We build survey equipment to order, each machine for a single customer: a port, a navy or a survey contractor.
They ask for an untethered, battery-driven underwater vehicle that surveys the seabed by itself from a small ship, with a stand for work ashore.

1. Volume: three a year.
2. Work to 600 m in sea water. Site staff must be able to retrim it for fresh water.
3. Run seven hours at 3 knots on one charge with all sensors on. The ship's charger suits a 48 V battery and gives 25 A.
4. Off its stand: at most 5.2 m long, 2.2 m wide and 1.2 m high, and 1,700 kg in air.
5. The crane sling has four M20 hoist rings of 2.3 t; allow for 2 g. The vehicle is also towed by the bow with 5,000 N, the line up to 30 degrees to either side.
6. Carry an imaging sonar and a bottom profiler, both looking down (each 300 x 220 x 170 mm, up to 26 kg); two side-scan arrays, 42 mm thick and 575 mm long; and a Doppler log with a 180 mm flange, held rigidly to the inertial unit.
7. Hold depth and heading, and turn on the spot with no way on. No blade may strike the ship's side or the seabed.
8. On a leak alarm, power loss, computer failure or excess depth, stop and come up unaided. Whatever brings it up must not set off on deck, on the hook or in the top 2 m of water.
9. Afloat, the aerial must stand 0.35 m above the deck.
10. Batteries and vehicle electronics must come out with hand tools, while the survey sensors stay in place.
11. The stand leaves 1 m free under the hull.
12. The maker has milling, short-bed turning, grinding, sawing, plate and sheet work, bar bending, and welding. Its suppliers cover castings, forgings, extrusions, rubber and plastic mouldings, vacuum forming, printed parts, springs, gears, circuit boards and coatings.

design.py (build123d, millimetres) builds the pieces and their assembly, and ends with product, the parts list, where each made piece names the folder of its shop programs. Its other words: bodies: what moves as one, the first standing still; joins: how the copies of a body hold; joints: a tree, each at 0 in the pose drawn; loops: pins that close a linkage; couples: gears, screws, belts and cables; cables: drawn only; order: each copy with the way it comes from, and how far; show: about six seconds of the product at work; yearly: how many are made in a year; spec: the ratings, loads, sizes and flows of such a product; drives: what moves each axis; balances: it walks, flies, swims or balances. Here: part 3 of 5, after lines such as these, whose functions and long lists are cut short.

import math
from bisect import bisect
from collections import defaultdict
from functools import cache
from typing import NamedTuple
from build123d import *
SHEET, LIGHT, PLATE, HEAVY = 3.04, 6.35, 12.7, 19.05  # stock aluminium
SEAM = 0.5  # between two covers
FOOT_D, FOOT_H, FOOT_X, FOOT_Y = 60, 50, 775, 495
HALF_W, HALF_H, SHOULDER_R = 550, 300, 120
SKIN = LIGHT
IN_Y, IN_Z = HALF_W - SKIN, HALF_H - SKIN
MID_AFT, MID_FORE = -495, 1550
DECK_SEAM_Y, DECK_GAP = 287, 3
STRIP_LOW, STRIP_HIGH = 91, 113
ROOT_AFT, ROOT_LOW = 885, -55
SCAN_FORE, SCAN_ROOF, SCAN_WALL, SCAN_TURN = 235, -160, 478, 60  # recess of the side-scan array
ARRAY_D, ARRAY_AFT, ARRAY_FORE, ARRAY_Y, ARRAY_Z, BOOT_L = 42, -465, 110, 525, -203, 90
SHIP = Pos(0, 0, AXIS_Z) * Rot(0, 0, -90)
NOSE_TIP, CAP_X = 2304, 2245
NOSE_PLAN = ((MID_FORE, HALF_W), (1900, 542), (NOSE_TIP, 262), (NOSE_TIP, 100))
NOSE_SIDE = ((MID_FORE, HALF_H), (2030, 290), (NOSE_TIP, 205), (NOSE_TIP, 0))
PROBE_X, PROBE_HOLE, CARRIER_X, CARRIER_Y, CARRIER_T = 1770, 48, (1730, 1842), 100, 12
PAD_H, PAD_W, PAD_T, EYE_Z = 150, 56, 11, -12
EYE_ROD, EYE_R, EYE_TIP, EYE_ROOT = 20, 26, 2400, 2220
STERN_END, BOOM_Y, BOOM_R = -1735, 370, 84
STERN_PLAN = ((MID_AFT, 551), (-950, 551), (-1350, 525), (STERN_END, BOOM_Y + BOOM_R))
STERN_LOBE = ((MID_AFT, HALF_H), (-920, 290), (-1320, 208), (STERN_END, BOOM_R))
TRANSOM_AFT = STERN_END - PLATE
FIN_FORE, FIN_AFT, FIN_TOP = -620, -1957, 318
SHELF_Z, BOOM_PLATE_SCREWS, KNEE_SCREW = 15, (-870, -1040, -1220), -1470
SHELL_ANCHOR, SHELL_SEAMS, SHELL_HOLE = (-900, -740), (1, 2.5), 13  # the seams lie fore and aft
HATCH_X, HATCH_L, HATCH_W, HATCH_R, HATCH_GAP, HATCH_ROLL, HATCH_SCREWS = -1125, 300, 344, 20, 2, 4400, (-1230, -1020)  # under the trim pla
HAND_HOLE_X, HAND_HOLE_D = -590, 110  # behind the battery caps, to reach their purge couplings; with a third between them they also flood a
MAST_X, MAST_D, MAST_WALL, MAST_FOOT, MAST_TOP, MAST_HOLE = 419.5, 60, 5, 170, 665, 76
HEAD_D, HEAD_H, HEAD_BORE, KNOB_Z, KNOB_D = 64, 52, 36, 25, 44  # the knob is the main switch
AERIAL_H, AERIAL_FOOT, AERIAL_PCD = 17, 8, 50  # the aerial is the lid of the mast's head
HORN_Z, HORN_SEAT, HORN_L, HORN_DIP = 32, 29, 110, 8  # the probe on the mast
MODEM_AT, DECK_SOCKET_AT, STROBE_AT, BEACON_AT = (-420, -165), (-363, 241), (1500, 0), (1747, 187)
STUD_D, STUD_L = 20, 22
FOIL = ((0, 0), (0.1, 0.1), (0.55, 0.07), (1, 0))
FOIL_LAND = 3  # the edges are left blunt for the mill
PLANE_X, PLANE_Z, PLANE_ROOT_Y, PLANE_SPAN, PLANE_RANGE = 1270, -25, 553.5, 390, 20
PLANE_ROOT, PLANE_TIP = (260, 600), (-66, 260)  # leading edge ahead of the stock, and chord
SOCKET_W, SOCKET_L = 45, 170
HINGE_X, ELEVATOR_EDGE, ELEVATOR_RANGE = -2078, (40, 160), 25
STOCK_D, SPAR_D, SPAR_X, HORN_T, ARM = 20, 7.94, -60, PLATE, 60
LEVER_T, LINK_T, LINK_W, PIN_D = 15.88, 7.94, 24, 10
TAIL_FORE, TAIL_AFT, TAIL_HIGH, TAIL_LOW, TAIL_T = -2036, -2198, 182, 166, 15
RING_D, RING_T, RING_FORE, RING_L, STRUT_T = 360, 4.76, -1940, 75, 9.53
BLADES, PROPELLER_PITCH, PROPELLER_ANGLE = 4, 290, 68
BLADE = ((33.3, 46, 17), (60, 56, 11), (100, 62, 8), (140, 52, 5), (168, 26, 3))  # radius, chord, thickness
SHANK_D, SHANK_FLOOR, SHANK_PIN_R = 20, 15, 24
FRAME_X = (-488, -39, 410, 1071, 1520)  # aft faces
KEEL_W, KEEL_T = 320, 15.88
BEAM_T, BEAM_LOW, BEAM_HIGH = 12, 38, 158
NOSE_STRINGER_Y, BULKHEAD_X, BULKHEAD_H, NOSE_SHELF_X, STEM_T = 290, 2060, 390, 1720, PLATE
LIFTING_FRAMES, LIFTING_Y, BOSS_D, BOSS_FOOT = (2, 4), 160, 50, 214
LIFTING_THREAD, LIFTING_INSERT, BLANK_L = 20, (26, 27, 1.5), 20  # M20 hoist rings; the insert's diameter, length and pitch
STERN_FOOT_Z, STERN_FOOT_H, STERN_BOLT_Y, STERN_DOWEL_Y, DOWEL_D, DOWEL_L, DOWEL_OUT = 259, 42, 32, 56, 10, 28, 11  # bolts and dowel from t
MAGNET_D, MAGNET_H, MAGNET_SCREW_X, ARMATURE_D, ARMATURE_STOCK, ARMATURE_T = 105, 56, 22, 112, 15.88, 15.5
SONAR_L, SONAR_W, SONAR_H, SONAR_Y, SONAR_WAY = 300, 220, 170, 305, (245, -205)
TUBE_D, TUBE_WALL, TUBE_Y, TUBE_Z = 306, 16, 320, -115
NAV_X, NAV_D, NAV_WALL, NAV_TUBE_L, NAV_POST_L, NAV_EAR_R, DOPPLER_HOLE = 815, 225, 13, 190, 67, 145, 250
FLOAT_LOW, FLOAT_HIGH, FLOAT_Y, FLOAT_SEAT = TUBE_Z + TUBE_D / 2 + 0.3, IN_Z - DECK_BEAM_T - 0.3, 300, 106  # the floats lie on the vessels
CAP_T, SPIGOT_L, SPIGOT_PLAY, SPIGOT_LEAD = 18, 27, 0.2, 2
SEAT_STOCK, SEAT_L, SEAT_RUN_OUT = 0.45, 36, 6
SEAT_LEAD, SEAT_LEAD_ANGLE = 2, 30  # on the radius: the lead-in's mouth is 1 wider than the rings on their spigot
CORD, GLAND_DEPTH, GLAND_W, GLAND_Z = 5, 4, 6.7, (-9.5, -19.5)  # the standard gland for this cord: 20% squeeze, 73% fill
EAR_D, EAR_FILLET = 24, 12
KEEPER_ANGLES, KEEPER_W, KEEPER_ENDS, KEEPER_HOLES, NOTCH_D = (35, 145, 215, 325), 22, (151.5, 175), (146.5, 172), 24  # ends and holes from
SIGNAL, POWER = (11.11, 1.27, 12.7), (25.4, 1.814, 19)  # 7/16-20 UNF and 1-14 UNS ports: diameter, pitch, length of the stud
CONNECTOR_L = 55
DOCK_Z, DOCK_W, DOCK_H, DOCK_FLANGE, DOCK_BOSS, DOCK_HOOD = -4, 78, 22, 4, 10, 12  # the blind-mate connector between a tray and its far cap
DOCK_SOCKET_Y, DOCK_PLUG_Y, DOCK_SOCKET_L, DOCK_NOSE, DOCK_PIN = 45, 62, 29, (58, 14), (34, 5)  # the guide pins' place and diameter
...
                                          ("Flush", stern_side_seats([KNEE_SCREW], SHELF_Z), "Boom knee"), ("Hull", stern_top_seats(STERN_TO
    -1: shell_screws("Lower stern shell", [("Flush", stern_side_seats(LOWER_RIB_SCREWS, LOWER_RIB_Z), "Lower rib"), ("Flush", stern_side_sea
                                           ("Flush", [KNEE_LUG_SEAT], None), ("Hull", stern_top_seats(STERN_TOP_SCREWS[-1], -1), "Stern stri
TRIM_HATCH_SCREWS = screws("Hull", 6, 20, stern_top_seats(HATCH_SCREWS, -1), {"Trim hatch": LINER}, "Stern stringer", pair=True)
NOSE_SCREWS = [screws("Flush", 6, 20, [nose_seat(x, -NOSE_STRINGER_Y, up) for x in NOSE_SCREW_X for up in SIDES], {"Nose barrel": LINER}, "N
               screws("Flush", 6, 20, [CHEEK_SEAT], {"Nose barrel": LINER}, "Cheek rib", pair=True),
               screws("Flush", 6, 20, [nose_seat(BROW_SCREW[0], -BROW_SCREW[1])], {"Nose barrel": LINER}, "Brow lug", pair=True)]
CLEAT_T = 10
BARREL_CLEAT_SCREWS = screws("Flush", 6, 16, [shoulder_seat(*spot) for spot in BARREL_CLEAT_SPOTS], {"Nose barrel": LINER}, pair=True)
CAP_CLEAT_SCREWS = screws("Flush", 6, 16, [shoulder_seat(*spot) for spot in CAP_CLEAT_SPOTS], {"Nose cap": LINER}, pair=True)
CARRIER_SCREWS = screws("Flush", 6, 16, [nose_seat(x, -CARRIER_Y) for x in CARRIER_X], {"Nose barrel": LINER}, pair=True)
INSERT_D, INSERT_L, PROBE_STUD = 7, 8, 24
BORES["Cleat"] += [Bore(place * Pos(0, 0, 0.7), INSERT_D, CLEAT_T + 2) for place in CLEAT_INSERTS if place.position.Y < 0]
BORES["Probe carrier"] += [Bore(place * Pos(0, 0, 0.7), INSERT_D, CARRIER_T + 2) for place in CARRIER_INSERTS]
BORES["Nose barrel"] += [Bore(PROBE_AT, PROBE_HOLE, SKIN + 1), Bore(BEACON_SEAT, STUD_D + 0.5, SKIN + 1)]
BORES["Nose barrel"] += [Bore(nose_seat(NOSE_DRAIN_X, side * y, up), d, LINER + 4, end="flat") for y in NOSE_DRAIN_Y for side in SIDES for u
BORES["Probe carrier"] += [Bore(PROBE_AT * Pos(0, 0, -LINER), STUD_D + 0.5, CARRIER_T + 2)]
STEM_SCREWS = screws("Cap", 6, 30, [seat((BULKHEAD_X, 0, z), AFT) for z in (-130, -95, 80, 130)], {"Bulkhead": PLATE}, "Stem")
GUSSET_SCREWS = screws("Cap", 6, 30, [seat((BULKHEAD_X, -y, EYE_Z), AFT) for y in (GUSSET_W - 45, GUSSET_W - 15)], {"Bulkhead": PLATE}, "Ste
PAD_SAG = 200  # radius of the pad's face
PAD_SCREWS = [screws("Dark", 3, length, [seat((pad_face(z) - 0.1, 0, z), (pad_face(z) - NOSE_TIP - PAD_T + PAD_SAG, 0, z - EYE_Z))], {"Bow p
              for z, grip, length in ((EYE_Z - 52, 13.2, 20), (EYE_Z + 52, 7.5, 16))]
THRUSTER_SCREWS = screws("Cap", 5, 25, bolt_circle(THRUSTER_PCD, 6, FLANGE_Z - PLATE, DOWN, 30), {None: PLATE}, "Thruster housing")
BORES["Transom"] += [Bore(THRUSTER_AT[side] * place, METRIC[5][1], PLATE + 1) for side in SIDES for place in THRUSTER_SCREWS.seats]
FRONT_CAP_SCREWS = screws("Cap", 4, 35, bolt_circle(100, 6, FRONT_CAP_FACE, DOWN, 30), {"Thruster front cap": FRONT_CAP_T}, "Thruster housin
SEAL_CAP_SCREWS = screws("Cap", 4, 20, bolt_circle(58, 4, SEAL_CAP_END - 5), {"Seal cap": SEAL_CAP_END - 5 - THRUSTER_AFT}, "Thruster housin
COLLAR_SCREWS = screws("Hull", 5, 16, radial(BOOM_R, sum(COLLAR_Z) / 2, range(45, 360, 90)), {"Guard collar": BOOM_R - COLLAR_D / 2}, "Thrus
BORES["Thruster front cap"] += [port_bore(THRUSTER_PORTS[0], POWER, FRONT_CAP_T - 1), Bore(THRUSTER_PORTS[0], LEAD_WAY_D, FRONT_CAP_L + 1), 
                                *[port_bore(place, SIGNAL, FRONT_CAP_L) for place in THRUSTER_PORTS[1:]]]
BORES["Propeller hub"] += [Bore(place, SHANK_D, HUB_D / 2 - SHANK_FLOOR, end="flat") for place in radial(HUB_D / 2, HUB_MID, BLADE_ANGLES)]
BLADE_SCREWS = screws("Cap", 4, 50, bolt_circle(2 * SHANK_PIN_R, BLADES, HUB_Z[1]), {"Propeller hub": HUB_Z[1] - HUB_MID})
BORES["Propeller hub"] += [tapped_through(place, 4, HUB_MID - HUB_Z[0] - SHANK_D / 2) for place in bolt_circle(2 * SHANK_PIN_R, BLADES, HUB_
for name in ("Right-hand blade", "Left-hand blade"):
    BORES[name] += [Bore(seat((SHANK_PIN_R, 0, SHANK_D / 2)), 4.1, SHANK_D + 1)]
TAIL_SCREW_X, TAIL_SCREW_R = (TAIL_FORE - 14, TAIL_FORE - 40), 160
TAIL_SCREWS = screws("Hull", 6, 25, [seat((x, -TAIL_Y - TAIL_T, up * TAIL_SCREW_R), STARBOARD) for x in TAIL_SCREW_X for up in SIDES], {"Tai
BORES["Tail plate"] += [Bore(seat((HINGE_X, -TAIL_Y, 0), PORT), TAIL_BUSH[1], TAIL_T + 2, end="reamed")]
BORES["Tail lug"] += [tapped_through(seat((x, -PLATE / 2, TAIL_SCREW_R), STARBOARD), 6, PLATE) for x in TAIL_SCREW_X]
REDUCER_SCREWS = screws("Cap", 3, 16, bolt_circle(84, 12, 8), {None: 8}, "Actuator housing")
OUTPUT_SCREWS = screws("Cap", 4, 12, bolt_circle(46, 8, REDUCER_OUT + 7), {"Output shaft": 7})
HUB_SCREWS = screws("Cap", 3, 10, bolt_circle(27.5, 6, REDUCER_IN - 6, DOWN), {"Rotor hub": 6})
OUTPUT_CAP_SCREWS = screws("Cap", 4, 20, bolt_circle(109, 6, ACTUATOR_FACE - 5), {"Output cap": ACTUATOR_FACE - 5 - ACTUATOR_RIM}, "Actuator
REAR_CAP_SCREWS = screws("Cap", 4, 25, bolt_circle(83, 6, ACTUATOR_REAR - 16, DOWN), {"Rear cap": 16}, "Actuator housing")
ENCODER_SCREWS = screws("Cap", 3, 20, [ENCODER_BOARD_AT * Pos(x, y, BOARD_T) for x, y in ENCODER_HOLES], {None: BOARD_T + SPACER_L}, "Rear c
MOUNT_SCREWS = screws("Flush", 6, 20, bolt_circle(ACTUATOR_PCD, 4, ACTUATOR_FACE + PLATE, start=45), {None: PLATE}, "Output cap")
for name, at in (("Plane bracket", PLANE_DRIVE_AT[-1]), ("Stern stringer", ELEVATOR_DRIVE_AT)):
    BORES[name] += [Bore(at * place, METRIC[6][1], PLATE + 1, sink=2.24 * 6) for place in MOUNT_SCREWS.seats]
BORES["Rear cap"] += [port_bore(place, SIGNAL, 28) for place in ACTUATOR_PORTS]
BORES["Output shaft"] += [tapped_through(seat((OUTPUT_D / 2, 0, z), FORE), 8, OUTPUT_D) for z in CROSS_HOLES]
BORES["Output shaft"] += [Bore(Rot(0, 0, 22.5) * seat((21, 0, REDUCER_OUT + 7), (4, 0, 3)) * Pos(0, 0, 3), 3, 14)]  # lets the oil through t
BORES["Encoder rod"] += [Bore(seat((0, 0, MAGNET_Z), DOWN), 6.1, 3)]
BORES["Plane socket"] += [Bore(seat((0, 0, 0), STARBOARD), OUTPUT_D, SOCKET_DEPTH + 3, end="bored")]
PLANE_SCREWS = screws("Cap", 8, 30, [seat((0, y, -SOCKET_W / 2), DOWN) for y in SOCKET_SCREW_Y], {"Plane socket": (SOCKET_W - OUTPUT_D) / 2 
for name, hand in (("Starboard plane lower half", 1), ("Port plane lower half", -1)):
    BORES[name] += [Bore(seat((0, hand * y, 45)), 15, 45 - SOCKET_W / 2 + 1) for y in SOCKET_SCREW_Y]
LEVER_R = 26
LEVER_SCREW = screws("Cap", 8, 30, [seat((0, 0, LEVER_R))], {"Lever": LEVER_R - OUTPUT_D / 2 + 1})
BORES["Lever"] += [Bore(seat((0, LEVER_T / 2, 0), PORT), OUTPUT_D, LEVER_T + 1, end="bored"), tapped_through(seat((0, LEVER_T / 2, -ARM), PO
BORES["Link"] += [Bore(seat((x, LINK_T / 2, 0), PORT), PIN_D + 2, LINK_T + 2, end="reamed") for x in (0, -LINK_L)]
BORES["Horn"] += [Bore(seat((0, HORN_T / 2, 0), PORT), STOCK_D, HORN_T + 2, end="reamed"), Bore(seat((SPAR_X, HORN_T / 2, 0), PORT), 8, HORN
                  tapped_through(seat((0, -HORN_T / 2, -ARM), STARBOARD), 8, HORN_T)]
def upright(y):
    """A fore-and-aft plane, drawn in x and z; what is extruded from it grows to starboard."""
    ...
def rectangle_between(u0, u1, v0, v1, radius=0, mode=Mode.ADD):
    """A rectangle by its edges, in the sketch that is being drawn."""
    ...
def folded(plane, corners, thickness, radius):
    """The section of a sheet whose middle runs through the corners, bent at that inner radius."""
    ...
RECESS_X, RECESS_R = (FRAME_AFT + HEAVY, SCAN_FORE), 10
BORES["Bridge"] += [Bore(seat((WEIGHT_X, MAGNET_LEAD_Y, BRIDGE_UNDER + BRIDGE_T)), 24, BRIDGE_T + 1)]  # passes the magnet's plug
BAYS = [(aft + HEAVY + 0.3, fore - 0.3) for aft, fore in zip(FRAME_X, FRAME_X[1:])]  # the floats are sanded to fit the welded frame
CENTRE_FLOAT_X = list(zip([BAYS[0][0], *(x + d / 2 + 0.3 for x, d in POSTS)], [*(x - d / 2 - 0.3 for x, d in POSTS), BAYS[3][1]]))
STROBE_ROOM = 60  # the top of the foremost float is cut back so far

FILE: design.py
BORES["Centre float 1"] += [Bore(seat((*at, FLOAT_HIGH)), 50, FLOAT_HIGH - FLOAT_LOW + 1) for at in (MODEM_AT, DECK_SOCKET_AT)]
SIDE_FLOAT = [(FLOAT_Y + 0.3, FLOAT_LOW), (IN_Y - BEAM_T - 0.3, FLOAT_LOW), (IN_Y - BEAM_T - 0.3, 222), (500, 265), (445, FLOAT_HIGH), (FLOAT_Y + 0.3, FLOAT_HIGH)]
FLANK_Y, FLANK_CUT = TUBE_Y + TUBE_D / 2 + 0.3, round((TUBE_D / 2 + 0.3) * (2 - math.sqrt(2)), 1)  # a flank float's bevel lies on the battery tube
FLANK_FLOAT = [(FLANK_Y, SCAN_ROOF + 12), (IN_Y - 0.3, SCAN_ROOF + 12), (IN_Y - 0.3, FLOAT_LOW - 0.3), (FLANK_Y - FLANK_CUT + 0.3, FLOAT_LOW - 0.3), (FLANK_Y, FLOAT_LOW - FLANK_CUT)]


def centre_float_section(number):
    aft, fore = CENTRE_FLOAT_X[number - 1]
    return [(aft, FLOAT_LOW), (fore, FLOAT_LOW), (fore - (STROBE_ROOM if number == 4 else 0), FLOAT_HIGH), (aft, FLOAT_HIGH)]


def make_centre_float(number):
    with BuildPart() as block:
        with BuildSketch(Plane.XZ):
            Polygon(*centre_float_section(number), align=None)
        extrude(amount=FLOAT_Y, both=True)
        drill(BORES[f"Centre float {number}"])
    return block.part


def make_bay_float(section, bay):
    """Side floats lie over the battery tubes, and flank floats between these and the skin."""
    with BuildPart() as block:
        with BuildSketch(Plane.YZ):
            Polygon(*section, align=None)
        extrude(amount=(BAYS[bay][1] - BAYS[bay][0]) / 2, both=True)
    return block.part


def stern_float_section(name):
    """x and z of a stern float's corners, clear of the shell."""
    up, _, (aft, fore) = STERN_FLOATS[name]
    level = SHELF_Z + up * PLATE / 2
    return [(fore, level), (aft, level), *[(x, round(stern_top(x, up, SKIN + 4))) for x in spread(aft, fore, 4)]]


def make_stern_float(name, side=-1):
    inner, outer = STERN_FLOATS[name][1]
    with BuildPart() as block:
        with BuildSketch(upright(-inner)):
            Polygon(*stern_float_section(name), align=None)
        extrude(amount=outer - inner, dir=STARBOARD)
        drill(BORES[name])
        if side > 0:
            mirror(about=Plane.XZ, mode=Mode.REPLACE)
    return block.part


CHEEK_FLOAT = [*[(x, -NOSE_STRINGER_Y - PLATE / 2) for x in CHEEK_FLOAT_X[::-1]], *[(x, -round(line(NOSE_PLAN, x, SKIN + 10))) for x in spread(*CHEEK_FLOAT_X, 3)]]


def make_nose_float():
    with BuildPart() as block:
        with BuildSketch(Plane.XY.offset(SHELF_TOP)):
            rectangle_between(*NOSE_FLOAT_X, -NOSE_FLOAT_Y, NOSE_FLOAT_Y)
        extrude(amount=NOSE_FLOAT_H)
        drill(BORES["Nose float"])
    return block.part


def make_chin_float():
    with BuildPart() as block:
        with BuildSketch(Plane.XY.offset(SHELF_UNDER)):
            rectangle_between(*CHIN_FLOAT_X, -CHIN_FLOAT_Y[1], -CHIN_FLOAT_Y[0])
        extrude(amount=-CHIN_FLOAT_H)
        drill(BORES["Chin float"])
    return block.part


def make_cheek_float(side):
    with BuildPart() as block:
        with BuildSketch():
            Polygon(*CHEEK_FLOAT, align=None)
        extrude(amount=CHEEK_FLOAT_H / 2, both=True)
        drill(BORES["Cheek float"])
        if side > 0:
            mirror(about=Plane.XZ, mode=Mode.REPLACE)
    return block.part


# ---------------------------------------------------------------- skin
def make_deck_cover():
    with BuildPart() as cover:
        with BuildSketch(Plane.XY.offset(IN_Z)):
            rectangle_between(MID_AFT, MID_FORE, DECK_GAP / 2 - DECK_SEAM_Y, DECK_SEAM_Y - DECK_GAP / 2)
            with Locations((MAST_X, 0)):
                Circle(MAST_HOLE / 2, mode=CUT)
            with Locations(*[(at.position.X, at.position.Y) for at in LIFTING_AT]):
                Circle(BOSS_D / 2 + 2, mode=CUT)
            with Locations(MODEM_AT, DECK_SOCKET_AT, STROBE_AT):
                Circle(STUD_D / 2 + 0.3, mode=CUT)
        extrude(amount=SKIN)
        drill(BORES["Deck cover"])
    return cover.part


SKIN_Y, SKIN_Z = SKIN / 2 - HALF_W, HALF_H - SKIN / 2
SHOULDER_FOLD = ((-DECK_SEAM_Y - DECK_GAP / 2, SKIN_Z), (SKIN_Y, SKIN_Z), (SKIN_Y, STRIP_HIGH + SEAM))
BELLY_FOLD = ((-KEEL_W / 2 - SEAM, -SKIN_Z), (SKIN_Y, -SKIN_Z), (SKIN_Y, STRIP_LOW - SEAM))
SONAR_WINDOW = (FRAME_X[4] - SONAR_L + 20, FRAME_X[4] - 25, 20 - SONAR_Y - SONAR_W / 2, -20 - SONAR_Y + SONAR_W / 2)


def make_shoulder(side):
    with BuildPart() as shoulder:
        extrude(folded(Plane.YZ.offset(MID_AFT), SHOULDER_FOLD, SKIN, SHOULDER_R - SKIN), MID_FORE - MID_AFT, FORE)
        drill(BORES["Shoulder"])
        if side > 0:
            mirror(about=Plane.XZ, mode=Mode.REPLACE)
    return shoulder.part


def make_belly(side):
    with BuildPart() as belly:
        extrude(folded(Plane.YZ.offset(MID_AFT), BELLY_FOLD, SKIN, SHOULDER_R - SKIN), MID_FORE - MID_AFT, FORE)
        with BuildSketch(upright(1 - IN_Y)):  # notch for the root plate
            rectangle_between(ROOT_AFT - SEAM, MID_FORE + 1, ROOT_LOW - SEAM, STRIP_HIGH)
        extrude(amount=SKIN + 2, mode=CUT)
        with BuildSketch(Plane.YZ.offset(RECESS_X[0])):  # window of the side-scan array
            Polygon(bilge(0, 0), bilge(SCAN_TURN, 2 * SHOULDER_R), (-HALF_W - 50, SCAN_ROOF), (bilge(0, 0)[0], SCAN_ROOF), align=None)
        extrude(amount=RECESS_X[1] - RECESS_X[0], dir=FORE, mode=CUT)
        with BuildSketch(Plane.XY.offset(-HALF_H)):
            rectangle_between(*SONAR_WINDOW, 20)
        extrude(amount=SKIN, mode=CUT)
        drill(BORES["Belly"])
        if side > 0:
            mirror(about=Plane.XZ, mode=Mode.REPLACE)
    return belly.part


def make_strip():
    with BuildPart() as strip:
        with BuildSketch(Plane.YZ.offset(MID_AFT)):
            rectangle_between(-HALF_W, -IN_Y, STRIP_LOW, STRIP_HIGH)
        extrude(amount=MID_FORE - MID_AFT)
        drill(BORES["Strip"])
    return strip.part


def make_root_plate(side):
    with BuildPart() as plate:
        with BuildSketch(upright(-IN_Y)):
            rectangle_between(ROOT_AFT, MID_FORE, ROOT_LOW, STRIP_LOW - SEAM)
            with Locations((PLANE_X, PLANE_Z)):
                Circle(OUTPUT_BUSH[3] / 2 + 1, mode=CUT)
        extrude(amount=LIGHT)
        drill(BORES["Root plate"])
        if side > 0:
            mirror(about=Plane.XZ, mode=Mode.REPLACE)
    return plate.part


def make_nose_barrel():
    with BuildPart() as barrel:
        add(nose_body(MID_FORE + SEAM, CAP_X - SEAM))
        add(nose_body(MID_FORE - 5, CAP_X + 5, SKIN), mode=CUT)
        drill(BORES["Nose barrel"])
    return barrel.part


EYE_SLOT = (2 * EYE_R + EYE_ROD + 3, EYE_ROD + 3)


def make_nose_cap():
    with BuildPart() as cap:
        add(nose_body(CAP_X + SEAM))
        add(nose_body(CAP_X - 5, inset=SKIN), mode=CUT)
        with BuildSketch(Plane.YZ.offset(CAP_X + 20)):
            with Locations((0, EYE_Z)):
                SlotOverall(*EYE_SLOT, rotation=90)
        extrude(amount=NOSE_TIP - CAP_X, mode=CUT)
        drill(BORES["Nose cap"])
    return cap.part


def make_cleat(side):
    """Lies behind the seam between barrel and cap."""
    aft, fore = CAP_X - 52, CAP_X + 26
    with BuildPart() as cleat:
        add(nose_body(aft, fore, LINER + 0.2))
        add(nose_body(aft - 5, fore + 3, LINER + CLEAT_T), mode=CUT)
        with BuildSketch(Plane.YZ.offset(aft - 1)):
            rectangle_between(-HALF_W, -135, -125, 158)
        extrude(amount=fore - aft + 2, mode=Mode.INTERSECT)
        drill(BORES["Cleat"])
        if side > 0:
            mirror(about=Plane.XZ, mode=Mode.REPLACE)
    return cleat.part


def make_probe_carrier():
    """Under the foredeck."""
    xs = spread(CARRIER_X[0] - 15, CARRIER_X[1] + 15, 6)
    with BuildPart() as carrier:
        with BuildSketch(Plane.XZ):
            with BuildLine():
                top, bottom = (Spline(*[(x, nose_top(x, 0, inset)) for x in xs]) for inset in (LINER, LINER + CARRIER_T))
                for end in (0, 1):
                    Line(top @ end, bottom @ end)
            make_face()
        extrude(amount=CARRIER_Y + 15, both=True)
        drill(BORES["Probe carrier"])
    return carrier.part


def make_bow_pad():
    with BuildPart() as pad:
        with BuildSketch(Plane.YZ.offset(NOSE_TIP - 35)):
            with Locations((0, EYE_Z)):
                Ellipse(PAD_W / 2, PAD_H / 2)
                SlotOverall(EYE_SLOT[0] - 2, EYE_SLOT[1] - 2, rotation=90, mode=CUT)
        extrude(amount=35 + PAD_T + 1)
        with BuildSketch(Plane.XZ):  # its face is an arc, and its back fits the nose
            with Locations((NOSE_TIP + PAD_T - PAD_SAG, EYE_Z)):
                Circle(PAD_SAG)
            with BuildLine():
                half = [(x, line(NOSE_SIDE, x, -0.3)) for x in (NOSE_TIP - root * root for root in spread(7, 1, 7))]
                back = Spline(*half, (NOSE_TIP + 0.3, 0), *[(x, -z) for x, z in half[::-1]])
                Line(back @ 1, back @ 0)
            make_face(mode=CUT)
        extrude(amount=PAD_W, both=True, mode=Mode.INTERSECT)
        drill(BORES["Bow pad"])
    return pad.part


EYE_BEND_X = EYE_TIP - EYE_ROD / 2 - EYE_R


def make_bow_eye():
    with BuildPart() as eye:
        with BuildLine(Plane.XZ):
            Line((EYE_ROOT, EYE_Z - EYE_R), (EYE_BEND_X, EYE_Z - EYE_R))
            CenterArc((EYE_BEND_X, EYE_Z), EYE_R, -90, 180)
            Line((EYE_BEND_X, EYE_Z + EYE_R), (EYE_ROOT, EYE_Z + EYE_R))
        with BuildSketch(Plane.YZ.offset(EYE_ROOT)):
            with Locations((0, EYE_Z - EYE_R)):
                Circle(EYE_ROD / 2)
        sweep()
    return eye.part


LINK_Y = (LEVER_Y + LEVER_T / 2 - HORN_T / 2) / 2
STERN_SLOTS = {1: (0, PLATE + 2.3, FIN_FORE + 9), -1: (LINK_Y, 18, -1490)}  # for the fin and the link: y, width, fore end


def make_stern_shell(up):
    y, width, fore = STERN_SLOTS[up]
    with BuildPart() as shell:
        add(Solid.make_loft([stern_section(x, up, 0, SKIN) for x in spread(MID_AFT - SHELL_SEAMS[0], STERN_END + SHELL_SEAMS[1], 10)]))
        with BuildSketch(Plane.XY):
            rectangle_between(STERN_END - 30, fore, y - width / 2, y + width / 2, width / 2 - 0.01)
            if up < 0:
                with Locations((HATCH_X, 0)):
                    RectangleRounded(HATCH_L, HATCH_W, HATCH_R)
                with Locations(*[(HAND_HOLE_X, side * TUBE_Y) for side in (-1, 0, 1)]):
                    Circle(HAND_HOLE_D / 2)
        extrude(amount=up * 2 * HALF_H, mode=CUT)
        with Locations(((MID_AFT + STERN_END) / 2, 0, 0)):  # seam between the two shells
            Box(MID_AFT - STERN_END + 2, 3 * HALF_W, SEAM, mode=CUT)
        drill(BORES["Upper stern shell" if up > 0 else "Lower stern shell"])
    return shell.part


def make_trim_hatch():
    """Rolled to the tunnel's line and screwed to the stern stringers. The trim plates are changed through it."""
    with BuildPart() as hatch:
        with BuildSketch(Plane(HATCH_AT)):
            RectangleRounded(HATCH_W - 2 * HATCH_GAP, HATCH_L, HATCH_R)
        extrude(amount=2 * SKIN, both=True)
        with BuildSketch(Plane(HATCH_AT * Pos(0, 0, -HATCH_ROLL) * Rot(0, 90, 0))):
            Circle(HATCH_ROLL)
            Circle(HATCH_ROLL - SKIN, mode=CUT)
        extrude(amount=HATCH_W, both=True, mode=Mode.INTERSECT)
        drill(BORES["Trim hatch"])
    return hatch.part


def make_mast():
    with BuildPart() as mast:
        with BuildSketch(Plane.XY.offset(MAST_FOOT)):
            with Locations((MAST_X, 0)):
                Circle(MAST_D / 2)
                Circle(MAST_D / 2 - MAST_WALL, mode=CUT)
        extrude(amount=MAST_TOP - MAST_FOOT)
        drill(BORES["Mast"])
    return mast.part


# ---------------------------------------------------------------- turned pieces
def turned_section(name):
    outside, inside, grooves, _ = TURNINGS[name]
    bore = chamfered(inside, -1) if inside else [(0, outside[0][1]), (0, outside[-1][1])]
    with BuildSketch(Plane.XZ) as section:
        Polygon(*[(d / 2, z) for d, z in chamfered(outside, 1) + bore[::-1]], align=None)
        for root, z, width in grooves:
            rectangle_between(root / 2, root / 2 + 3, z, z + width, mode=CUT)
    return section.sketch


def make_turned(name):
    """Housings, caps, hubs and shafts: revolved from their outlines in TURNINGS, then drilled."""
    with BuildPart() as piece:
        revolve(turned_section(name), Axis.Z)
        drill(BORES[name])
    return piece.part


def make_propeller_shaft():
    with BuildPart() as shaft:
        revolve(turned_section("Propeller shaft"), Axis.Z)
        with BuildSketch(Plane.YZ.offset(SHAFT_D / 2 - KEY_DEPTH)):  # keyway to DIN 6885
            with Locations((0, HUB_MID)):
                SlotOverall(KEY_L + 0.1, KEY_W, rotation=90)
        extrude(amount=KEY_W, mode=CUT)
    return shaft.part


HUB_KEYWAY = SHAFT_D / 2 + 2.8


def make_propeller_hub():
    with BuildPart() as hub:
        revolve(turned_section("Propeller hub"), Axis.Z)
        with Locations((HUB_KEYWAY / 2, 0, HUB_MID)):  # keyway to DIN 6885
            Box(HUB_KEYWAY, KEY_W, HUB_Z[1] - HUB_Z[0], mode=CUT)
        drill(BORES["Propeller hub"])
    return hub.part


def make_encoder_rod():
    """Carries the output's angle back through the reducer to the encoder."""
    with BuildPart() as rod:
        with Locations((0, 0, MAGNET_Z)):
            Cylinder(ENCODER_ROD_D / 2, ENCODER_ROD_END - MAGNET_Z, align=RISING)
        drill(BORES["Encoder rod"])
    return rod.part


# ---------------------------------------------------------------- propellers, guards and foils
def make_blade(hand):
    with BuildPart() as blade:
        for radius, chord, thickness in BLADE:
            with BuildSketch(Plane.YZ.offset(radius)):
                Ellipse(chord / 2, thickness / 2, rotation=hand * math.degrees(math.atan2(PROPELLER_PITCH, 2 * math.pi * radius)))
        loft()
        with BuildSketch(Plane.YZ.offset(SHANK_FLOOR + 0.2)):
            Circle(SHANK_D / 2 - 0.12)
        extrude(amount=BLADE[0][0] + 3 - SHANK_FLOOR)
        drill(BORES["Right-hand blade"])
    return blade.part

def make_guard_ring():
    with BuildPart() as ring:
        with BuildSketch(Plane.YZ.offset(RING_FORE)):
            Circle(RING_D / 2)
            Circle(RING_D / 2 - RING_T, mode=CUT)
        extrude(amount=-RING_L)
    return ring.part


ROOT_END_R = BOOM_R - (BOOM_R - COLLAR_END_D / 2) * (STRUT_ROOT_END - COLLAR_CONE[0]) / (COLLAR_CONE[1] - COLLAR_CONE[0])
STRUT_ROOT = [(TRANSOM_AFT + FLANGE_Z - z, r) for z, r in ((STRUT_ROOT_END, ROOT_END_R), (COLLAR_CONE[0], BOOM_R), (COLLAR_Z[0], BOOM_R))]
STRUTS = {  # where each leaves the boom, as x and radius
    "Outer strut": [*[(x, round(line(STERN_PLAN, x) - BOOM_Y + 2)) for x in (STERN_END, -1630, -1530)], (-1530, 123)],
    "Skeg": [*[(x, round(line(STERN_LOBE, x) + 2)) for x in (STERN_END, -1630, -1530)], (-1530, 156)],
    "Inner strut": [],
}


def make_strut(name):
    """Welded to the collar along 100 mm, it reaches to the ring and hooks over its leading edge."""
    r = RING_D / 2
    with BuildPart() as strut:
        with BuildSketch(upright(STRUT_T / 2)):
            Polygon((RING_FORE - 32, r), (RING_FORE, r), (RING_FORE, r - 30), *STRUT_ROOT, *(STRUTS[name] or [(STRUT_ROOT[-1][0], BOOM_R + 30)]),
                    (RING_FORE + 15, r + 7), (RING_FORE - 25, r + 7), align=None)
        extrude(amount=STRUT_T)
    return strut.part


def make_tail_lug():
    r, aft = RING_D / 2, RING_FORE - RING_L
    with BuildPart() as lug:
        with BuildSketch(upright(PLATE / 2)):
            Polygon((aft + 32, r), (aft + 25, r + 7), (aft - 10, r + 7), (TAIL_SCREW_X[1] - 12, r - 6), (TAIL_SCREW_X[1] - 12, TAIL_SCREW_R - 12),
                    (TAIL_FORE, TAIL_SCREW_R - 12), (aft, r - 10), (aft, r), align=None)
        extrude(amount=PLATE)
        drill(BORES["Tail lug"])
    return lug.part


def make_tail_plate():
    with BuildPart() as plate:
        with BuildSketch(upright(-TAIL_Y)) as outline:
            Polygon((TAIL_FORE, -TAIL_HIGH), (TAIL_FORE, TAIL_HIGH), (TAIL_AFT, TAIL_LOW), (TAIL_AFT, -TAIL_LOW), align=None)
            fillet(outline.vertices(), 8)
        extrude(amount=TAIL_T, dir=STARBOARD)
        drill(BORES["Tail plate"])
    return plate.part


def foil_section(y, lead, chord):
    """The upper half of a foil, with its leading edge at x = lead."""
    with BuildSketch(upright(y)) as section:
        with BuildLine():
            crown = Bezier(*[(lead - u * chord, FOIL_LAND + v * chord) for u, v in FOIL])
            Polyline(crown @ 1, (lead - chord, 0), (lead, 0), crown @ 0)
        make_face()
    return section.sketch


POCKET_W, POCKET_L, POCKET_R = SOCKET_W + 0.1, SOCKET_L + 8, 7


def make_plane_half(name, hand):
    """Drawn on its glued face; hand says to which side its tip lies. The socket is bonded into the pocket."""
    with BuildPart() as half:
        loft([foil_section(0, *PLANE_ROOT), foil_section(hand * PLANE_SPAN, *PLANE_TIP)], ruled=True)
        with BuildSketch():
            RectangleRounded(POCKET_W, 2 * POCKET_L, POCKET_R)
        extrude(amount=POCKET_W / 2, mode=CUT)
        drill(BORES[name])
    return half.part


def make_plane_tip():
    with BuildPart() as tip:
        revolve(foil_section(0, *PLANE_TIP), -Axis.X, 180)
    return tip.part


def make_plane_socket():
    with BuildPart() as socket:
        Box(SOCKET_W, SOCKET_L, SOCKET_W, align=(Align.CENTER, Align.MIN, Align.CENTER))
        drill(BORES["Plane socket"])
    return socket.part


ELEVATOR_SPAN = ELEVATOR_TIP_Y - HORN_T / 2
ELEVATOR_GROOVES = ((0, STOCK_D + 0.1), (SPAR_X, 8))  # x and diameter
STOCK_L, SPAR_L = 2 * (TAIL_Y + TAIL_T), 2 * ELEVATOR_TIP_Y


def make_elevator_half():
    with BuildPart() as half:
        extrude(foil_section(-ELEVATOR_SPAN / 2, *ELEVATOR_EDGE), ELEVATOR_SPAN, PORT)
        for x, d in ELEVATOR_GROOVES:
            with Locations((x, 0, 0)):
                Cylinder(d / 2, ELEVATOR_SPAN, rotation=(90, 0, 0), mode=CUT)
    return half.part


def make_rod(d, length):
    """The elevator's stock and spar."""
    with BuildPart() as rod:
        Cylinder(d / 2, length, rotation=(90, 0, 0))
    return rod.part


def make_horn():
    with BuildPart() as horn:
        with BuildSketch(upright(HORN_T / 2)) as outline:
            Polygon((20, 18), (SPAR_X - 12, 10), (SPAR_X - 12, -9), (-12, -ARM - 12), (12, -ARM - 12), align=None)
            fillet(outline.vertices(), 9)
        extrude(amount=HORN_T)
        drill(BORES["Horn"])
    return horn.part


def make_lever():
    with BuildPart() as lever:
        with BuildSketch(upright(LEVER_T / 2)) as outline:
            Polygon((LEVER_R, LEVER_R), (-LEVER_R, LEVER_R), (-LEVER_R, -10), (-11, -ARM - 12), (11, -ARM - 12), (LEVER_R, -10), align=None)
            fillet(outline.vertices(), 10)
        extrude(amount=LEVER_T)
        drill(BORES["Lever"])
    return lever.part


def make_link():
    with BuildPart() as link:
        with BuildSketch(upright(LINK_T / 2)):
            with Locations((-LINK_L / 2, 0)):
                SlotCenterToCenter(LINK_L, LINK_W)
        extrude(amount=LINK_T)
        drill(BORES["Link"])
    return link.part


# ---------------------------------------------------------------- pressure vessels
SEAT_LEAD_L = SEAT_LEAD / math.tan(math.radians(SEAT_LEAD_ANGLE))


def seat_profile(cap):
    """Radius and depth along the seat in a tube's end, and along the ramp behind it for the tray."""
    return [(cap.seat_r, 0), (cap.seat_r, SEAT_L - SEAT_RUN_OUT), (cap.seat_r - SEAT_STOCK, SEAT_L)]


def make_tube(name):
    """No lathe here takes the tubes, so their seats and lead-ins are ground instead of bored."""
    length, cap = TUBES[name][0], CAPS[TUBES[name][1]]
    near = [(cap.d / 2, 0), (cap.seat_r + SEAT_LEAD, 0), (cap.seat_r, SEAT_LEAD_L), *seat_profile(cap)[1:]]
    with BuildPart() as tube:
        with BuildSketch(Plane.XZ):
            Polygon(*near, *[(r, length - z) for r, z in near[::-1]], align=None)
        revolve(axis=Axis.Z)
        drill(BORES[name])
    return tube.part


def make_cap(name):
    """A flange on a spigot with two O-ring glands. Ears stand on the navigation posts, and notches clear the keepers."""
    cap = CAPS[name]
    bore = cap.seat_r
    with BuildPart() as piece:
        with BuildSketch() as flange:
            Circle(cap.d / 2)
            if cap.ears:
                for angle in cap.ears[1]:
                    SlotCenterPoint((0, 0), Vector(cap.ears[0], 0).rotate(Axis.Z, angle), EAR_D)
                fillet([corner for corner in flange.vertices() if abs(corner.center().length - cap.d / 2) < 0.01 and abs(corner.Y) > 1], EAR_FILLET)
            if cap.notched:
                with Locations(*[Vector(KEEPER_ENDS[0], 0).rotate(Axis.Z, angle) for angle in KEEPER_ANGLES]):
                    Circle(NOTCH_D / 2, mode=CUT)
        extrude(amount=CAP_T)
        Cylinder(bore - SPIGOT_PLAY / 2, SPIGOT_L, align=HANGING)
        chamfer(piece.edges().group_by(Axis.Z)[0], SPIGOT_LEAD)
        with BuildSketch(Plane.XZ):
            for z in GLAND_Z:
                rectangle_between(bore - GLAND_DEPTH, bore, z - GLAND_W / 2, z + GLAND_W / 2)
        revolve(axis=Axis.Z, mode=CUT)
        drill(BORES[name])
    return piece.part


def make_keeper():
    """Screwed to a tube's end and to the frame, it holds the tube against sliding and turning while the cap is off."""
    with BuildPart() as keeper:
        with BuildSketch():
            SlotCenterPoint((sum(KEEPER_ENDS) / 2, 0), (KEEPER_ENDS[1], 0), KEEPER_W)
        extrude(amount=PLATE)
        drill(BORES["Keeper"])
    return keeper.part


def make_navigation_post():
    with BuildPart() as post:
        Cylinder(EAR_D / 2, NAV_POST_L, align=RISING)
        drill(BORES["Navigation post"])
    return post.part


TRAY_MID = TRAY_FLOOR - SHEET / 2
TRAY_FOLD = [(side * (TRAY_W + SHEET) / 2, z) for side in SIDES for z in (TRAY_FLOOR + TRAY_LIP, TRAY_MID)[::-side]]


def tray_length_fold(name):
    near, far = SPIGOT_L + SHEET / 2, tray_end(TRAYS[name]) - SHEET / 2
    return [(near, TRAY_FLOOR + TRAY_END_H), (near, TRAY_MID), (far, TRAY_MID), (far, TRAY_FLOOR + TRAY_END_H)]


def make_tray(name):
    """Hangs on the connector cap, and rides in the tube on a disc at its far end."""
    setback = 3 * SHEET
    with BuildPart() as tray:
        extrude(folded(Plane.YZ.offset(SPIGOT_L + setback), TRAY_FOLD, SHEET, SHEET), tray_end(TRAYS[name]) - SPIGOT_L - 2 * setback, FORE)
        extrude(folded(upright(-TRAY_END_W / 2), tray_length_fold(name), SHEET, SHEET), TRAY_END_W, PORT)
        drill(BORES[name])
    return tray.part


def make_tray_disc():
    with BuildPart() as disc:
        with BuildSketch(Plane.YZ):
            Circle(DISC_R)
            rectangle_between(-100, 100, 12, 98, 42, CUT)  # passes the far cap's tails
            rectangle_between(-DOCK_SOCKET_Y - 8, DOCK_SOCKET_Y + 8, DOCK_Z - DOCK_H / 2 - 5, 30, 4, CUT)  # and its socket
        extrude(amount=DISC_T)
        drill(BORES["Tray disc"])
    return disc.part


def make_battery_stop():
    """Screwed between the tray's lips at each end of the row of blocks."""
    with BuildPart() as stop:
        with BuildSketch(Plane.YZ):
            rectangle_between(-STOP_W / 2, STOP_W / 2, TRAY_FLOOR, TRAY_FLOOR + STOP_H, 4)
        extrude(amount=PLATE)
        drill(BORES["Battery stop"])
    return stop.part


def make_tray_shoe():
    """Carries the battery tray on the tube's wall, between two blocks."""
    with BuildPart() as shoe:
        with BuildSketch(Plane.YZ):
            Circle(DISC_R)
            rectangle_between(-SHOE_W / 2, SHOE_W / 2, -TUBE_D / 2, TRAY_FLOOR - SHEET, mode=Mode.INTERSECT)
            with Locations((0, -DISC_R)):  # passes water and the probe's lead
                RectangleRounded(LIMBER[0], 2 * LIMBER[1], 6, mode=CUT)
        extrude(amount=DISC_T)
        drill(BORES["Tray shoe"])
    return shoe.part


def make_eccentric():
    """Turned up against its vessel, and then clamped by its screw."""
    with BuildPart() as eccentric:
        with Locations((ECCENTRIC_THROW, 0)):
            Cylinder(ECCENTRIC_D / 2, DISC_T, align=RISING)
        drill(BORES["Eccentric"])
    return eccentric.part


def make_board(size, holes):
    with BuildPart() as board:
        with BuildSketch():
            RectangleRounded(*size, BOARD_R)
            with Locations(*holes):
                Circle(1.6, mode=CUT)
        extrude(amount=BOARD_T)
    return board.part


# ---------------------------------------------------------------- bought parts
def stack(z, *rows):
    """Adds cylinders one on another from z on; each row is a diameter and a length."""
    for d, length in rows:
        with Locations((0, 0, z)):
            Cylinder(d / 2, length, align=RISING)
        z += length


def hexagon(across_flats, z, height, mode=Mode.ADD):
    with BuildSketch(Plane.XY.offset(z)) as flats:
        RegularPolygon(across_flats / 2, 6, major_radius=False)
    extrude(flats.sketch, height, mode=mode)


def make_screw(piece):
    kind, d, length = FASTENERS[piece]
    _, _, head, key = METRIC[d]
    with BuildPart() as screw:
        Cylinder(d / 2, length, align=HANGING)
        if kind == "Cap":
            Cylinder(head / 2, d, align=RISING)
            hexagon(key, d, -0.55 * d, CUT)
        elif kind == "Hex":
            hexagon(HEX_HEADS[d][0], 0, HEX_HEADS[d][1])
        else:
            Cone(d / 2, 1.12 * d, 0.62 * d, align=HANGING)
            hexagon(0.8 * key, 0, -0.5 * d, CUT)
    return screw.part


def make_shoulder_screw():
    with BuildPart() as screw:
        stack(-13, (8, 13), (PIN_D - 0.02, 10.2), (16, 7))
        hexagon(5, 17.2, -4, CUT)
    return screw.part


def make_nut(d, across_flats, height, collar=0):
    with BuildPart() as nut:
        hexagon(across_flats, 0, height)
        if collar:
            stack(height, (across_flats - 1.5, collar))
        Hole(d / 2)
    return nut.part


def make_ring(bore, outside, width):
    """Washers and spacers."""
    with BuildPart() as ring:
        Cylinder(outside / 2, width, align=RISING)
        Hole(bore / 2)
    return ring.part


def make_bearing_ring(bore, outside, width):
    with BuildPart() as ring:
        Cylinder(outside / 2, width, align=RISING)
        Hole(bore / 2)
        chamfer(ring.edges().filter_by(GeomType.CIRCLE), 0.3)
    return ring.part


def make_o_ring(bore, cord):
    with BuildPart() as ring:
        Torus((bore + cord) / 2, cord / 2)
    return ring.part


def make_fitted_o_ring(cap):
    """As it lies in the shut vessel: the cord is squeezed to the gland's depth, and spreads along it."""
    width = GLAND_DEPTH + math.pi * (CORD ** 2 - GLAND_DEPTH ** 2) / (4 * GLAND_DEPTH)
    with BuildPart() as ring:
        with BuildSketch(Plane.XZ):
            with Locations((CAPS[cap].seat_r - GLAND_DEPTH / 2, 0)):
                SlotOverall(width, GLAND_DEPTH, rotation=90)
        revolve(axis=Axis.Z)
    return ring.part


def make_shaft_seal(bore, outside):
    """DIN 3760 AS, with a dirt lip; its open side is +z."""
    r, rim = bore / 2, outside / 2
    with BuildPart() as seal:
        with BuildSketch(Plane.XZ):
            Polygon((rim - 0.5, 0), (rim, 0.7), (rim, SEAL_W - 0.7), (rim - 0.5, SEAL_W), (rim - 1.5, SEAL_W), (rim - 1.5, 2), (r + 2.1, 2), (r + 2.1, 6.6), (r + 1.6, 6.6),
                    (r - 0.1, 5), (r + 1.3, 2), (r + 0.05, 0.5), (r + 0.05, 0), align=None)
        revolve(axis=Axis.Z)
    return seal.part


def make_wave_washer():
    bore, outside, sheet, height = WAVE_WASHER
    turns = [math.radians(angle) for angle in range(0, 360, 10)]
    rim = lambda d: Edge.make_spline([(d / 2 * math.cos(a), d / 2 * math.sin(a), (height - sheet) / 2 * (1 + math.cos(3 * a))) for a in turns], periodic=True)
    with BuildPart() as washer:
        extrude(Face.make_surface_from_curves(rim(bore), rim(outside)), sheet, UP)
    return washer.part


def make_bush(bore, outside, length, flange, rim):
    with BuildPart() as bush:
        stack(rim - length, (outside, length - rim), (flange, rim))
        chamfer(bush.edges().group_by(Axis.Z)[0], 0.5)
        Hole(bore / 2 + 0.03)
    return bush.part


def make_key():
    with BuildPart() as key:
        with BuildSketch(Plane.YZ):
            SlotOverall(KEY_L, KEY_W - 0.01, rotation=90)
        extrude(amount=KEY_W)
    return key.part


def make_dowel():
    with BuildPart() as pin:
        stack(0, (DOWEL_D, DOWEL_L))
        chamfer(pin.edges().filter_by(GeomType.CIRCLE), 1)
    return pin.part


def make_blank():
    with BuildPart() as blank:
        Cylinder(LIFTING_THREAD / 2, BLANK_L, align=HANGING)
        hexagon(10, 0, -10, CUT)
    return blank.part


def make_leak_probe():
    """Hangs on its screw, with its two electrodes down."""
    with BuildPart() as probe:
        Cylinder(LEAK_D / 2, LEAK_L - 8, align=RISING)
        with Locations(*[(side * 5, 0, 0) for side in SIDES]):
            Cylinder(1, LEAK_L, align=RISING)
        Hole(2, 10)
    return probe.part


def make_leak_pad():
    with BuildPart() as pad:
        Box(*LEAK_PAD, align=RISING)
        Hole(METRIC[4][1] / 2)
    return pad.part


def make_clip(name):
    """A P-clip about its screw; the cable runs along y."""
    r = CLIPS[name][0] / 2
    with BuildPart() as clip:
        with BuildSketch(Plane.XZ):
            rectangle_between(-CLIP_REACH, CLIP_W / 2, 0, CLIP_WALL)
            with Locations((-CLIP_REACH, r + CLIP_WALL)):
                Circle(r + CLIP_WALL)
                Circle(r, mode=CUT)
        extrude(amount=CLIP_W / 2, both=True)
        Hole(METRIC[5][1] / 2)
    return clip.part


def make_edge_trim(length, width):
    """Lines a cable way in a frame."""
    with BuildPart() as trim:
        for z, height, grow, mode in ((-HEAVY - 2, 2, 2, Mode.ADD), (-HEAVY, HEAVY, 0, Mode.ADD), (0, 2, 2, Mode.ADD), (-HEAVY - 2, HEAVY + 4, -8, CUT)):
            with BuildSketch(Plane.XY.offset(z)):
                if length > width:
                    SlotOverall(length + grow, width + grow)
                else:
                    Circle((width + grow) / 2)
            extrude(amount=height, mode=mode)
    return trim.part


def make_insert(thread, d, length):
    with BuildPart() as insert:
        Cylinder(d / 2, length, align=HANGING)
        Hole(thread / 2)
    return insert.part


def make_magnet():
    with BuildPart() as magnet:
        stack(0, (6, 3))
    return magnet.part

THRUSTER_MOTOR = dict(od=STATOR_D, gap=STATOR_BORE, length=STATOR_Z[1] - STATOR_Z[0], ends=15, bore=ROTOR_BORE, slots=12, poles=10)
SERVO_MOTOR = dict(od=70, gap=51, length=10, ends=5, bore=40, slots=18, poles=20)


def make_stator_stack(od, gap, length, slots, **_):
    with BuildPart() as stator:
        stack(0, (od, length))
        chamfer(stator.edges().filter_by(GeomType.CIRCLE), 0.4)
        Hole(gap / 2)
        with PolarLocations(gap / 2, slots):
            Box(2.4, 1.2, length, align=RISING, mode=CUT)
    return stator.part


def make_windings(od, gap, length, ends, slots, **_):
    outer, inner = od / 2 - 2.5, gap / 2 + 1.3
    with BuildPart() as windings:
        for z in (-ends, length):
            stack(z, (2 * outer, ends))
        Hole(inner)
        with Locations((0, 0, -ends), (0, 0, length + ends)):
            with PolarLocations((outer + inner) / 2, slots):
                Box(outer - inner + 2, 1, 1.5 * ends, mode=CUT)
    return windings.part


def make_rotor(gap, length, bore, poles, **_):
    with BuildPart() as rotor:
        stack(-2, (gap - 1.2, length + 4))
        Hole(bore / 2)
        chamfer(rotor.edges().filter_by(GeomType.CIRCLE), 0.4)
        with Locations((0, 0, length / 2)):
            with PolarLocations(gap / 2 - 0.6, poles):
                Box(5, 0.5, length + 4, mode=CUT)
    return rotor.part


def make_hall_board(od, gap, length, ends, **_):
    with BuildPart() as board:
        stack(length + ends, (od - 6, 1.2))
        Hole(gap / 2 + 0.4)
        Box(od, od, 3 * (length + ends), align=(Align.MAX, Align.CENTER, Align.CENTER), mode=CUT)
    return board.part


def make_reducer_housing():
    with BuildPart() as case:
        stack(-25.5, (74, 25.5), (95, 8), (74, 10))
        chamfer(case.edges().group_by(Axis.Z)[0], 0.8)
        with PolarLocations(42, 12):
            Hole(1.75)
        with Locations((0, 0, 2)):
            Cylinder(31.45, REDUCER_OUT, align=RISING, mode=CUT)
        Hole(13.45)
    return case.part


def make_reducer_output():
    with BuildPart() as disc:
        stack(2.3, (62, REDUCER_OUT - 2.3))
        with Locations((0, 0, REDUCER_OUT)):
            with PolarLocations(23, 8):
                Hole(2, 6)
            Hole(15.5, 2)
        Hole(13.45)
    return disc.part


def make_reducer_input():
    with BuildPart() as shaft:
        stack(REDUCER_IN, (34, 5.6), (26, 45.9))
        chamfer(shaft.edges().group_by(Axis.Z)[0], 0.4)
        with Locations((0, 0, REDUCER_IN)):
            with PolarLocations(13.75, 6):
                Hole(1.5, 4.5)
        Hole(10.5)
    return shaft.part


FITTINGS = {  # what is screwed into a port: thread, spanner size, body diameter and length, grams, finish, name
    SMALL: (SIGNAL, 19, 20, CONNECTOR_L - 8, 110, "black rubber", "wet-mate bulkhead connector 7/16-20, 10 poles 10 A, with keyed plug"),
    LARGE: (POWER, 36, 34, CONNECTOR_L - 8, 380, "black rubber", "wet-mate bulkhead connector 1-14 UNS, bore 16, 4 poles 60 A and 8 signal poles, with keyed plug"),
    "Angled connector": (SIGNAL, 19, 20, 15, 90, "black rubber", "wet-mate right-angle bulkhead connector 7/16-20, 8 poles"),
    VENT: (SIGNAL, 19, 12, 3, 25, "stainless steel", "vent plug 7/16-20 with O-ring"),
    "Relief valve": (SIGNAL, 19, 18, 14, 50, "stainless steel", "pressure relief valve 7/16-20, 0.3 bar"),
    "Purge coupling": (SIGNAL, 19, 18, 30, 80, "stainless steel", "self-sealing gas coupling 7/16-20 with 100 bar cap, and a barb for 6 mm hose"),
    "Depth sensor": (SIGNAL, 19, 21, 40, 130, "stainless steel", "pressure sensor 100 bar, 7/16-20"),
    "Pressure switch": (SIGNAL, 19, 21, 30, 110, "stainless steel", "pressure switch 30 V 2 A, closes at 0.3 bar, proof 100 bar, 7/16-20"),
    "Depth switch": (SIGNAL, 19, 21, 30, 110, "stainless steel", "pressure switch 30 V 2 A, opens at 63 bar, proof 150 bar, 7/16-20"),
    "Compensator": (SIGNAL, 19, 38, 72, 230, "black plastic", "spring-loaded oil compensator 50 ml, 0.3 bar, 7/16-20, with filling valve and level pin"),
}


def make_fitting(name):
    (thread, _, stud_length), spanner, d, length, *_ = FITTINGS[name]
    with BuildPart() as fitting:
        stack(-stud_length, (thread, stud_length + 8), (d, length))
        fillet(fitting.edges().group_by(Axis.Z)[-1], min(3, length / 3))
        hexagon(spanner, 0, 8)
    return fitting.part


def make_unit(name):
    """A cased unit with cooling ribs, a terminal block on top and two threads below."""
    length, width, height = UNITS[name][:3]
    with BuildPart() as unit:
        Box(length, width, height - 6, align=RISING)
        fillet(unit.edges().filter_by(Axis.Z), 3)
        with Locations((0, 0, height - 6)):
            with GridLocations(0, 9, 1, int(width / 9) - 1):
                Box(length + 2, 4, 10, mode=CUT)
            Box(28, width - 8, 12)
        with Locations(*unit_feet(name)):
            Hole(2, 9)
    return unit.part


BATTERY_POSTS = [(side * (BATTERY_L / 2 - 30), -55) for side in SIDES]


def make_battery():
    with BuildPart() as battery:
        Box(BATTERY_L, BATTERY_W, BATTERY_H, align=RISING)
        fillet(battery.edges().filter_by(Axis.Z), 6)
        chamfer(battery.edges().group_by(Axis.Z)[0], 2)
        with Locations(*[(x * 1.07, y - 10, BATTERY_H) for x, y in BATTERY_POSTS]):
            Box(70, 70, 44, mode=CUT)
        with Locations(*[(x, y, BATTERY_H - 22) for x, y in BATTERY_POSTS]):
            Cylinder(9, 18, align=RISING)
    return battery.part


def make_battery_pad():
    with BuildPart() as pad:
        Box(*BATTERY_PAD, align=(Align.MIN, Align.CENTER, Align.MAX))
    return pad.part


def make_dock_socket():
    with BuildPart() as socket:
        Box(2 * DOCK_SOCKET_Y + 12, DOCK_H, DOCK_FLANGE, align=RISING)
        Box(DOCK_W, DOCK_H, DOCK_SOCKET_L, align=RISING)
        with Locations((0, 0, DOCK_SOCKET_L)):
            Box(*DOCK_NOSE, DOCK_BOSS + 2, align=HANGING, mode=CUT)
            with GridLocations(2 * DOCK_PIN[0], 0, 2, 1):
                CounterSinkHole(DOCK_PIN[1] / 2 + 0.1, DOCK_PIN[1] / 2 + 1.5, DOCK_BOSS + 6)
        with GridLocations(2 * DOCK_SOCKET_Y, 0, 2, 1):
            Hole(METRIC[4][1] / 2)
    return socket.part


def make_dock_plug():
    """It floats 1.5 each way on its two bushes, and its pointed pins find the socket before the contacts do."""
    with BuildPart() as dock:
        Box(2 * DOCK_PLUG_Y + 14, DOCK_H, DOCK_FLANGE, align=RISING)
        Box(DOCK_W, DOCK_H, DOCK_FLANGE + DOCK_HOOD, align=RISING)
        Box(DOCK_NOSE[0] - 0.4, DOCK_NOSE[1] - 0.4, DOCK_BOSS, align=HANGING)
        with GridLocations(2 * DOCK_PIN[0], 0, 2, 1):
            Cylinder(DOCK_PIN[1] / 2, DOCK_BOSS + 5, align=HANGING)
        chamfer(dock.edges().group_by(Axis.Z)[0], 1.8)
        with GridLocations(2 * DOCK_PLUG_Y, 0, 2, 1):
            Cylinder(5, DOCK_BOSS, align=HANGING)
            Hole(METRIC[4][1] / 2)
    return dock.part


def make_strap():
    low, lip = TRAY_FLOOR - SHEET, TRAY_FLOOR + TRAY_LIP
    with BuildPart() as strap:
        with BuildSketch(Plane.YZ):
            for grow, mode in ((1.5, Mode.ADD), (0, CUT)):
                half = [(TRAY_W / 2 + SHEET + grow - 3, low - grow), (TRAY_W / 2 + SHEET + grow, low + 3 - grow), (TRAY_W / 2 + SHEET + grow, lip),
                        (BATTERY_W / 2 + grow, TRAY_FLOOR + BATTERY_H + grow)]
                Polygon(*half, *[(-y, z) for y, z in half[::-1]], align=None, mode=mode)
        extrude(amount=12.5, both=True)
    return strap.part


INERTIAL_H = 120


def make_inertial_unit():
    with BuildPart() as unit:
        Box(150, 100, 8, align=RISING)
        Box(110, 100, INERTIAL_H, align=RISING)
        fillet(unit.edges().filter_by(Axis.Z), 4)
        with Locations(*[(0, side * 50, INERTIAL_H / 2) for side in SIDES]):
            with GridLocations(12, 0, 5, 1):
                Box(5, 8, INERTIAL_H - 30, mode=CUT)
        with Locations(*INERTIAL_FEET):
            Hole(3.3)
    return unit.part


def make_doppler_head():
    with BuildPart() as head:
        stack(0, (180, 12), (138, 28))
        with Locations((0, 0, 40)):
            Cone(69, 20, 26, align=RISING)
        with Locations(*[Rot(0, 0, 90 * k + 45) * Pos(38, 0, 46) * Rot(0, 30, 0) for k in range(4)]):
            Cylinder(26, 30)
        with PolarLocations(80, 4):
            Hole(3.3)
        with BuildSketch():
            Circle((sum(DOPPLER_RING) + DOPPLER_GLAND[0]) / 2)
            Circle((sum(DOPPLER_RING) - DOPPLER_GLAND[0]) / 2, mode=CUT)
        extrude(amount=DOPPLER_GLAND[1], mode=CUT)
    return head.part


def make_sonar():
    with BuildPart() as sonar:
        Box(SONAR_L, SONAR_W, SONAR_H, align=(Align.MAX, Align.CENTER, Align.MIN))
        fillet(sonar.edges().filter_by(Axis.X), 10)
        with Locations(*[seat((0, y, z), FORE) for y, z in SONAR_FEET]):
            Hole(4, 18)
    return sonar.part


def make_head_unit(length):
    with BuildPart() as unit:
        stack(0, (110, length))
        fillet(unit.edges().group_by(Axis.Z)[-1], 25)
        with PolarLocations(40, 4, 45):
            Hole(3, 15)
    return unit.part


def make_array():
    with BuildPart() as array:
        with BuildSketch(Plane.YZ.offset(ARRAY_AFT)):
            with Locations((-ARRAY_Y, ARRAY_Z)):
                Circle(ARRAY_D / 2)
            rectangle_between(-ARRAY_Y, -SCAN_WALL - LIGHT, ARRAY_Z - 10, ARRAY_Z + 10)
        extrude(amount=ARRAY_FORE - ARRAY_AFT)
        with Locations(*[place * Pos(0, 0, -LIGHT) for place in ARRAY_SCREWS.seats[:3]]):
            Hole(3, 12)
    return array.part


def make_array_boot():
    with BuildPart() as boot:
        stack(0, (ARRAY_D + 2, BOOT_L))
        fillet(boot.edges().group_by(Axis.Z)[-1], 16)
    return boot.part


def make_deck_unit(d, height, edge=4):
    """A round fitting on an M20 x 1.5 stud."""
    with BuildPart() as unit:
        stack(-STUD_L, (STUD_D, STUD_L), (d, height))
        fillet(unit.edges().group_by(Axis.Z)[-1], edge)
    return unit.part


def make_dome(d, height, edge):
    with BuildPart() as dome:
        stack(0, (d, height))
        fillet(dome.edges().group_by(Axis.Z)[-1], edge)
    return dome.part


def make_horn_probe():
    with BuildPart() as probe:
        stack(-13, (12, 13), (34, 26))
        with Locations((0, 0, 26)):
            Cone(17, 8, HORN_L - HORN_SEAT - 26, align=RISING)
        fillet(probe.edges().group_by(Axis.Z)[-1], 4)
    return probe.part


def make_main_switch():
    with BuildPart() as switch:
        stack(-14, (12, 14), (20, 6), (KNOB_D, 20))
        chamfer(switch.edges().filter_by(lambda edge: edge.radius == KNOB_D / 2 if edge.geom_type == GeomType.CIRCLE else False), 5)
    return switch.part


def make_aerial():
    with BuildPart() as aerial:
        stack(-4, (HEAD_BORE - 0.2, 4), (HEAD_D, AERIAL_H))
        fillet(aerial.edges().group_by(Axis.Z)[-1], AERIAL_H - AERIAL_FOOT - 1)
        with Locations((0, 0, AERIAL_H)):
            with PolarLocations(AERIAL_PCD / 2, 3, 60):
                CounterBoreHole(METRIC[4][1] / 2, 4, AERIAL_H - AERIAL_FOOT)
    return aerial.part


def make_water_probe():
    with BuildPart() as probe:
        stack(-PROBE_STUD, (STUD_D, PROBE_STUD), (PROBE_HOLE - 6, 3))
    return probe.part


def make_release_magnet():
    with BuildPart() as magnet:
        stack(-MAGNET_H, (MAGNET_D, MAGNET_H))
        with GridLocations(2 * MAGNET_SCREW_X, 0, 2, 1):
            Hole(4, 14)
    return magnet.part


def make_foot():
    with BuildPart() as foot:
        stack(-16, (12, 16), (FOOT_D, FOOT_H))
        fillet(foot.edges().group_by(Axis.Z)[-1], 6)
    return foot.part


def make_grommet(hole, panel=SKIN, barb=1, lip=3, wall=4):
    with BuildPart() as grommet:
        stack(-panel - 3, (hole + 2 * barb, 2.5), (hole, panel + 0.5), (hole + 2 * lip, 2.5))
        Hole(hole / 2 - wall)
    return grommet.part


# ---------------------------------------------------------------- order of assembly
PLACES, BODIES, JOINS, STARTED = defaultdict(list), defaultdict(list), [], defaultdict(int)


def numbers(vector):
    return [round(v, 3) + 0.0 for v in vector]


def spot(at, frame=HERE):
    return numbers((SHIP * frame * Pos(at)).position)


def heading(way, frame=HERE):
    return numbers((SHIP * frame * Pos(way)).position - (SHIP * frame).position)


class Bench:
    """Where a group is built. It places the copies, and notes their bodies, joins and steps. A move leads from a piece's place outward."""

    def __init__(self, frame=HERE, body="hull"):
        self.frame, self.body, self.steps = frame, body, []

    def place(self, piece, at=HERE, body=None):
        PLACES[piece].append(SHIP * self.frame * at)
        copy = f"{piece}-{len(PLACES[piece])}"
        BODIES[body or self.body].append(copy)
        return copy

    def step(self, copies, *moves, **words):
        if len(moves) == 1:
            words |= {"from": heading(moves[0].normalized(), self.frame), "travel": round(moves[0].length, 1)}
        elif moves:
            words["path"] = [heading(move, self.frame) for move in moves]
        self.steps.append({"put": copies, **words})

    def put(self, piece, *moves, at=HERE, body=None, in_place=None, **joins):
        """One piece; a keyword such as weld=[copies] joins it to those."""
        copy = self.place(piece, at, body)
        self.step([copy], *moves, **({"in_place": in_place} if in_place else {}))
        JOINS.extend([copy, other, kind] for kind, others in joins.items() for other in others)
        return copy

    def fit(self, piece, seats, travel, body=None):
        """Copies that each come along the Z of their seat."""
        ways = defaultdict(list)
        for place in seats:
            ways[tuple(numbers(way_of(place)))].append(self.place(piece, place, body))
        for way, copies in ways.items():
            self.step(copies, Vector(way) * travel)
        return [copy for copies in ways.values() for copy in copies]

    def screw(self, *sets, at=HERE, body=None, side=0, lead=2):
        for piece, length, seats in sets:
            self.fit(piece, [at * place for place in seats if side * place.position.Y >= 0], length + lead, body)

    def take(self, name, bench, *moves):
        STARTED[name] += 1
        name = f"{name} {STARTED[name]}"
        self.steps.append({"group": name, "steps": bench.steps})
        self.step([f"@{name}"], *moves)


SIDE_NAME = {-1: "starboard", 1: "port"}
DRIVES, COUPLES = [], []


def sided(side, piece):
    return f"{SIDE_NAME[side].capitalize()} {piece}"


def carried(side, place):
    return place if side > 0 else HERE
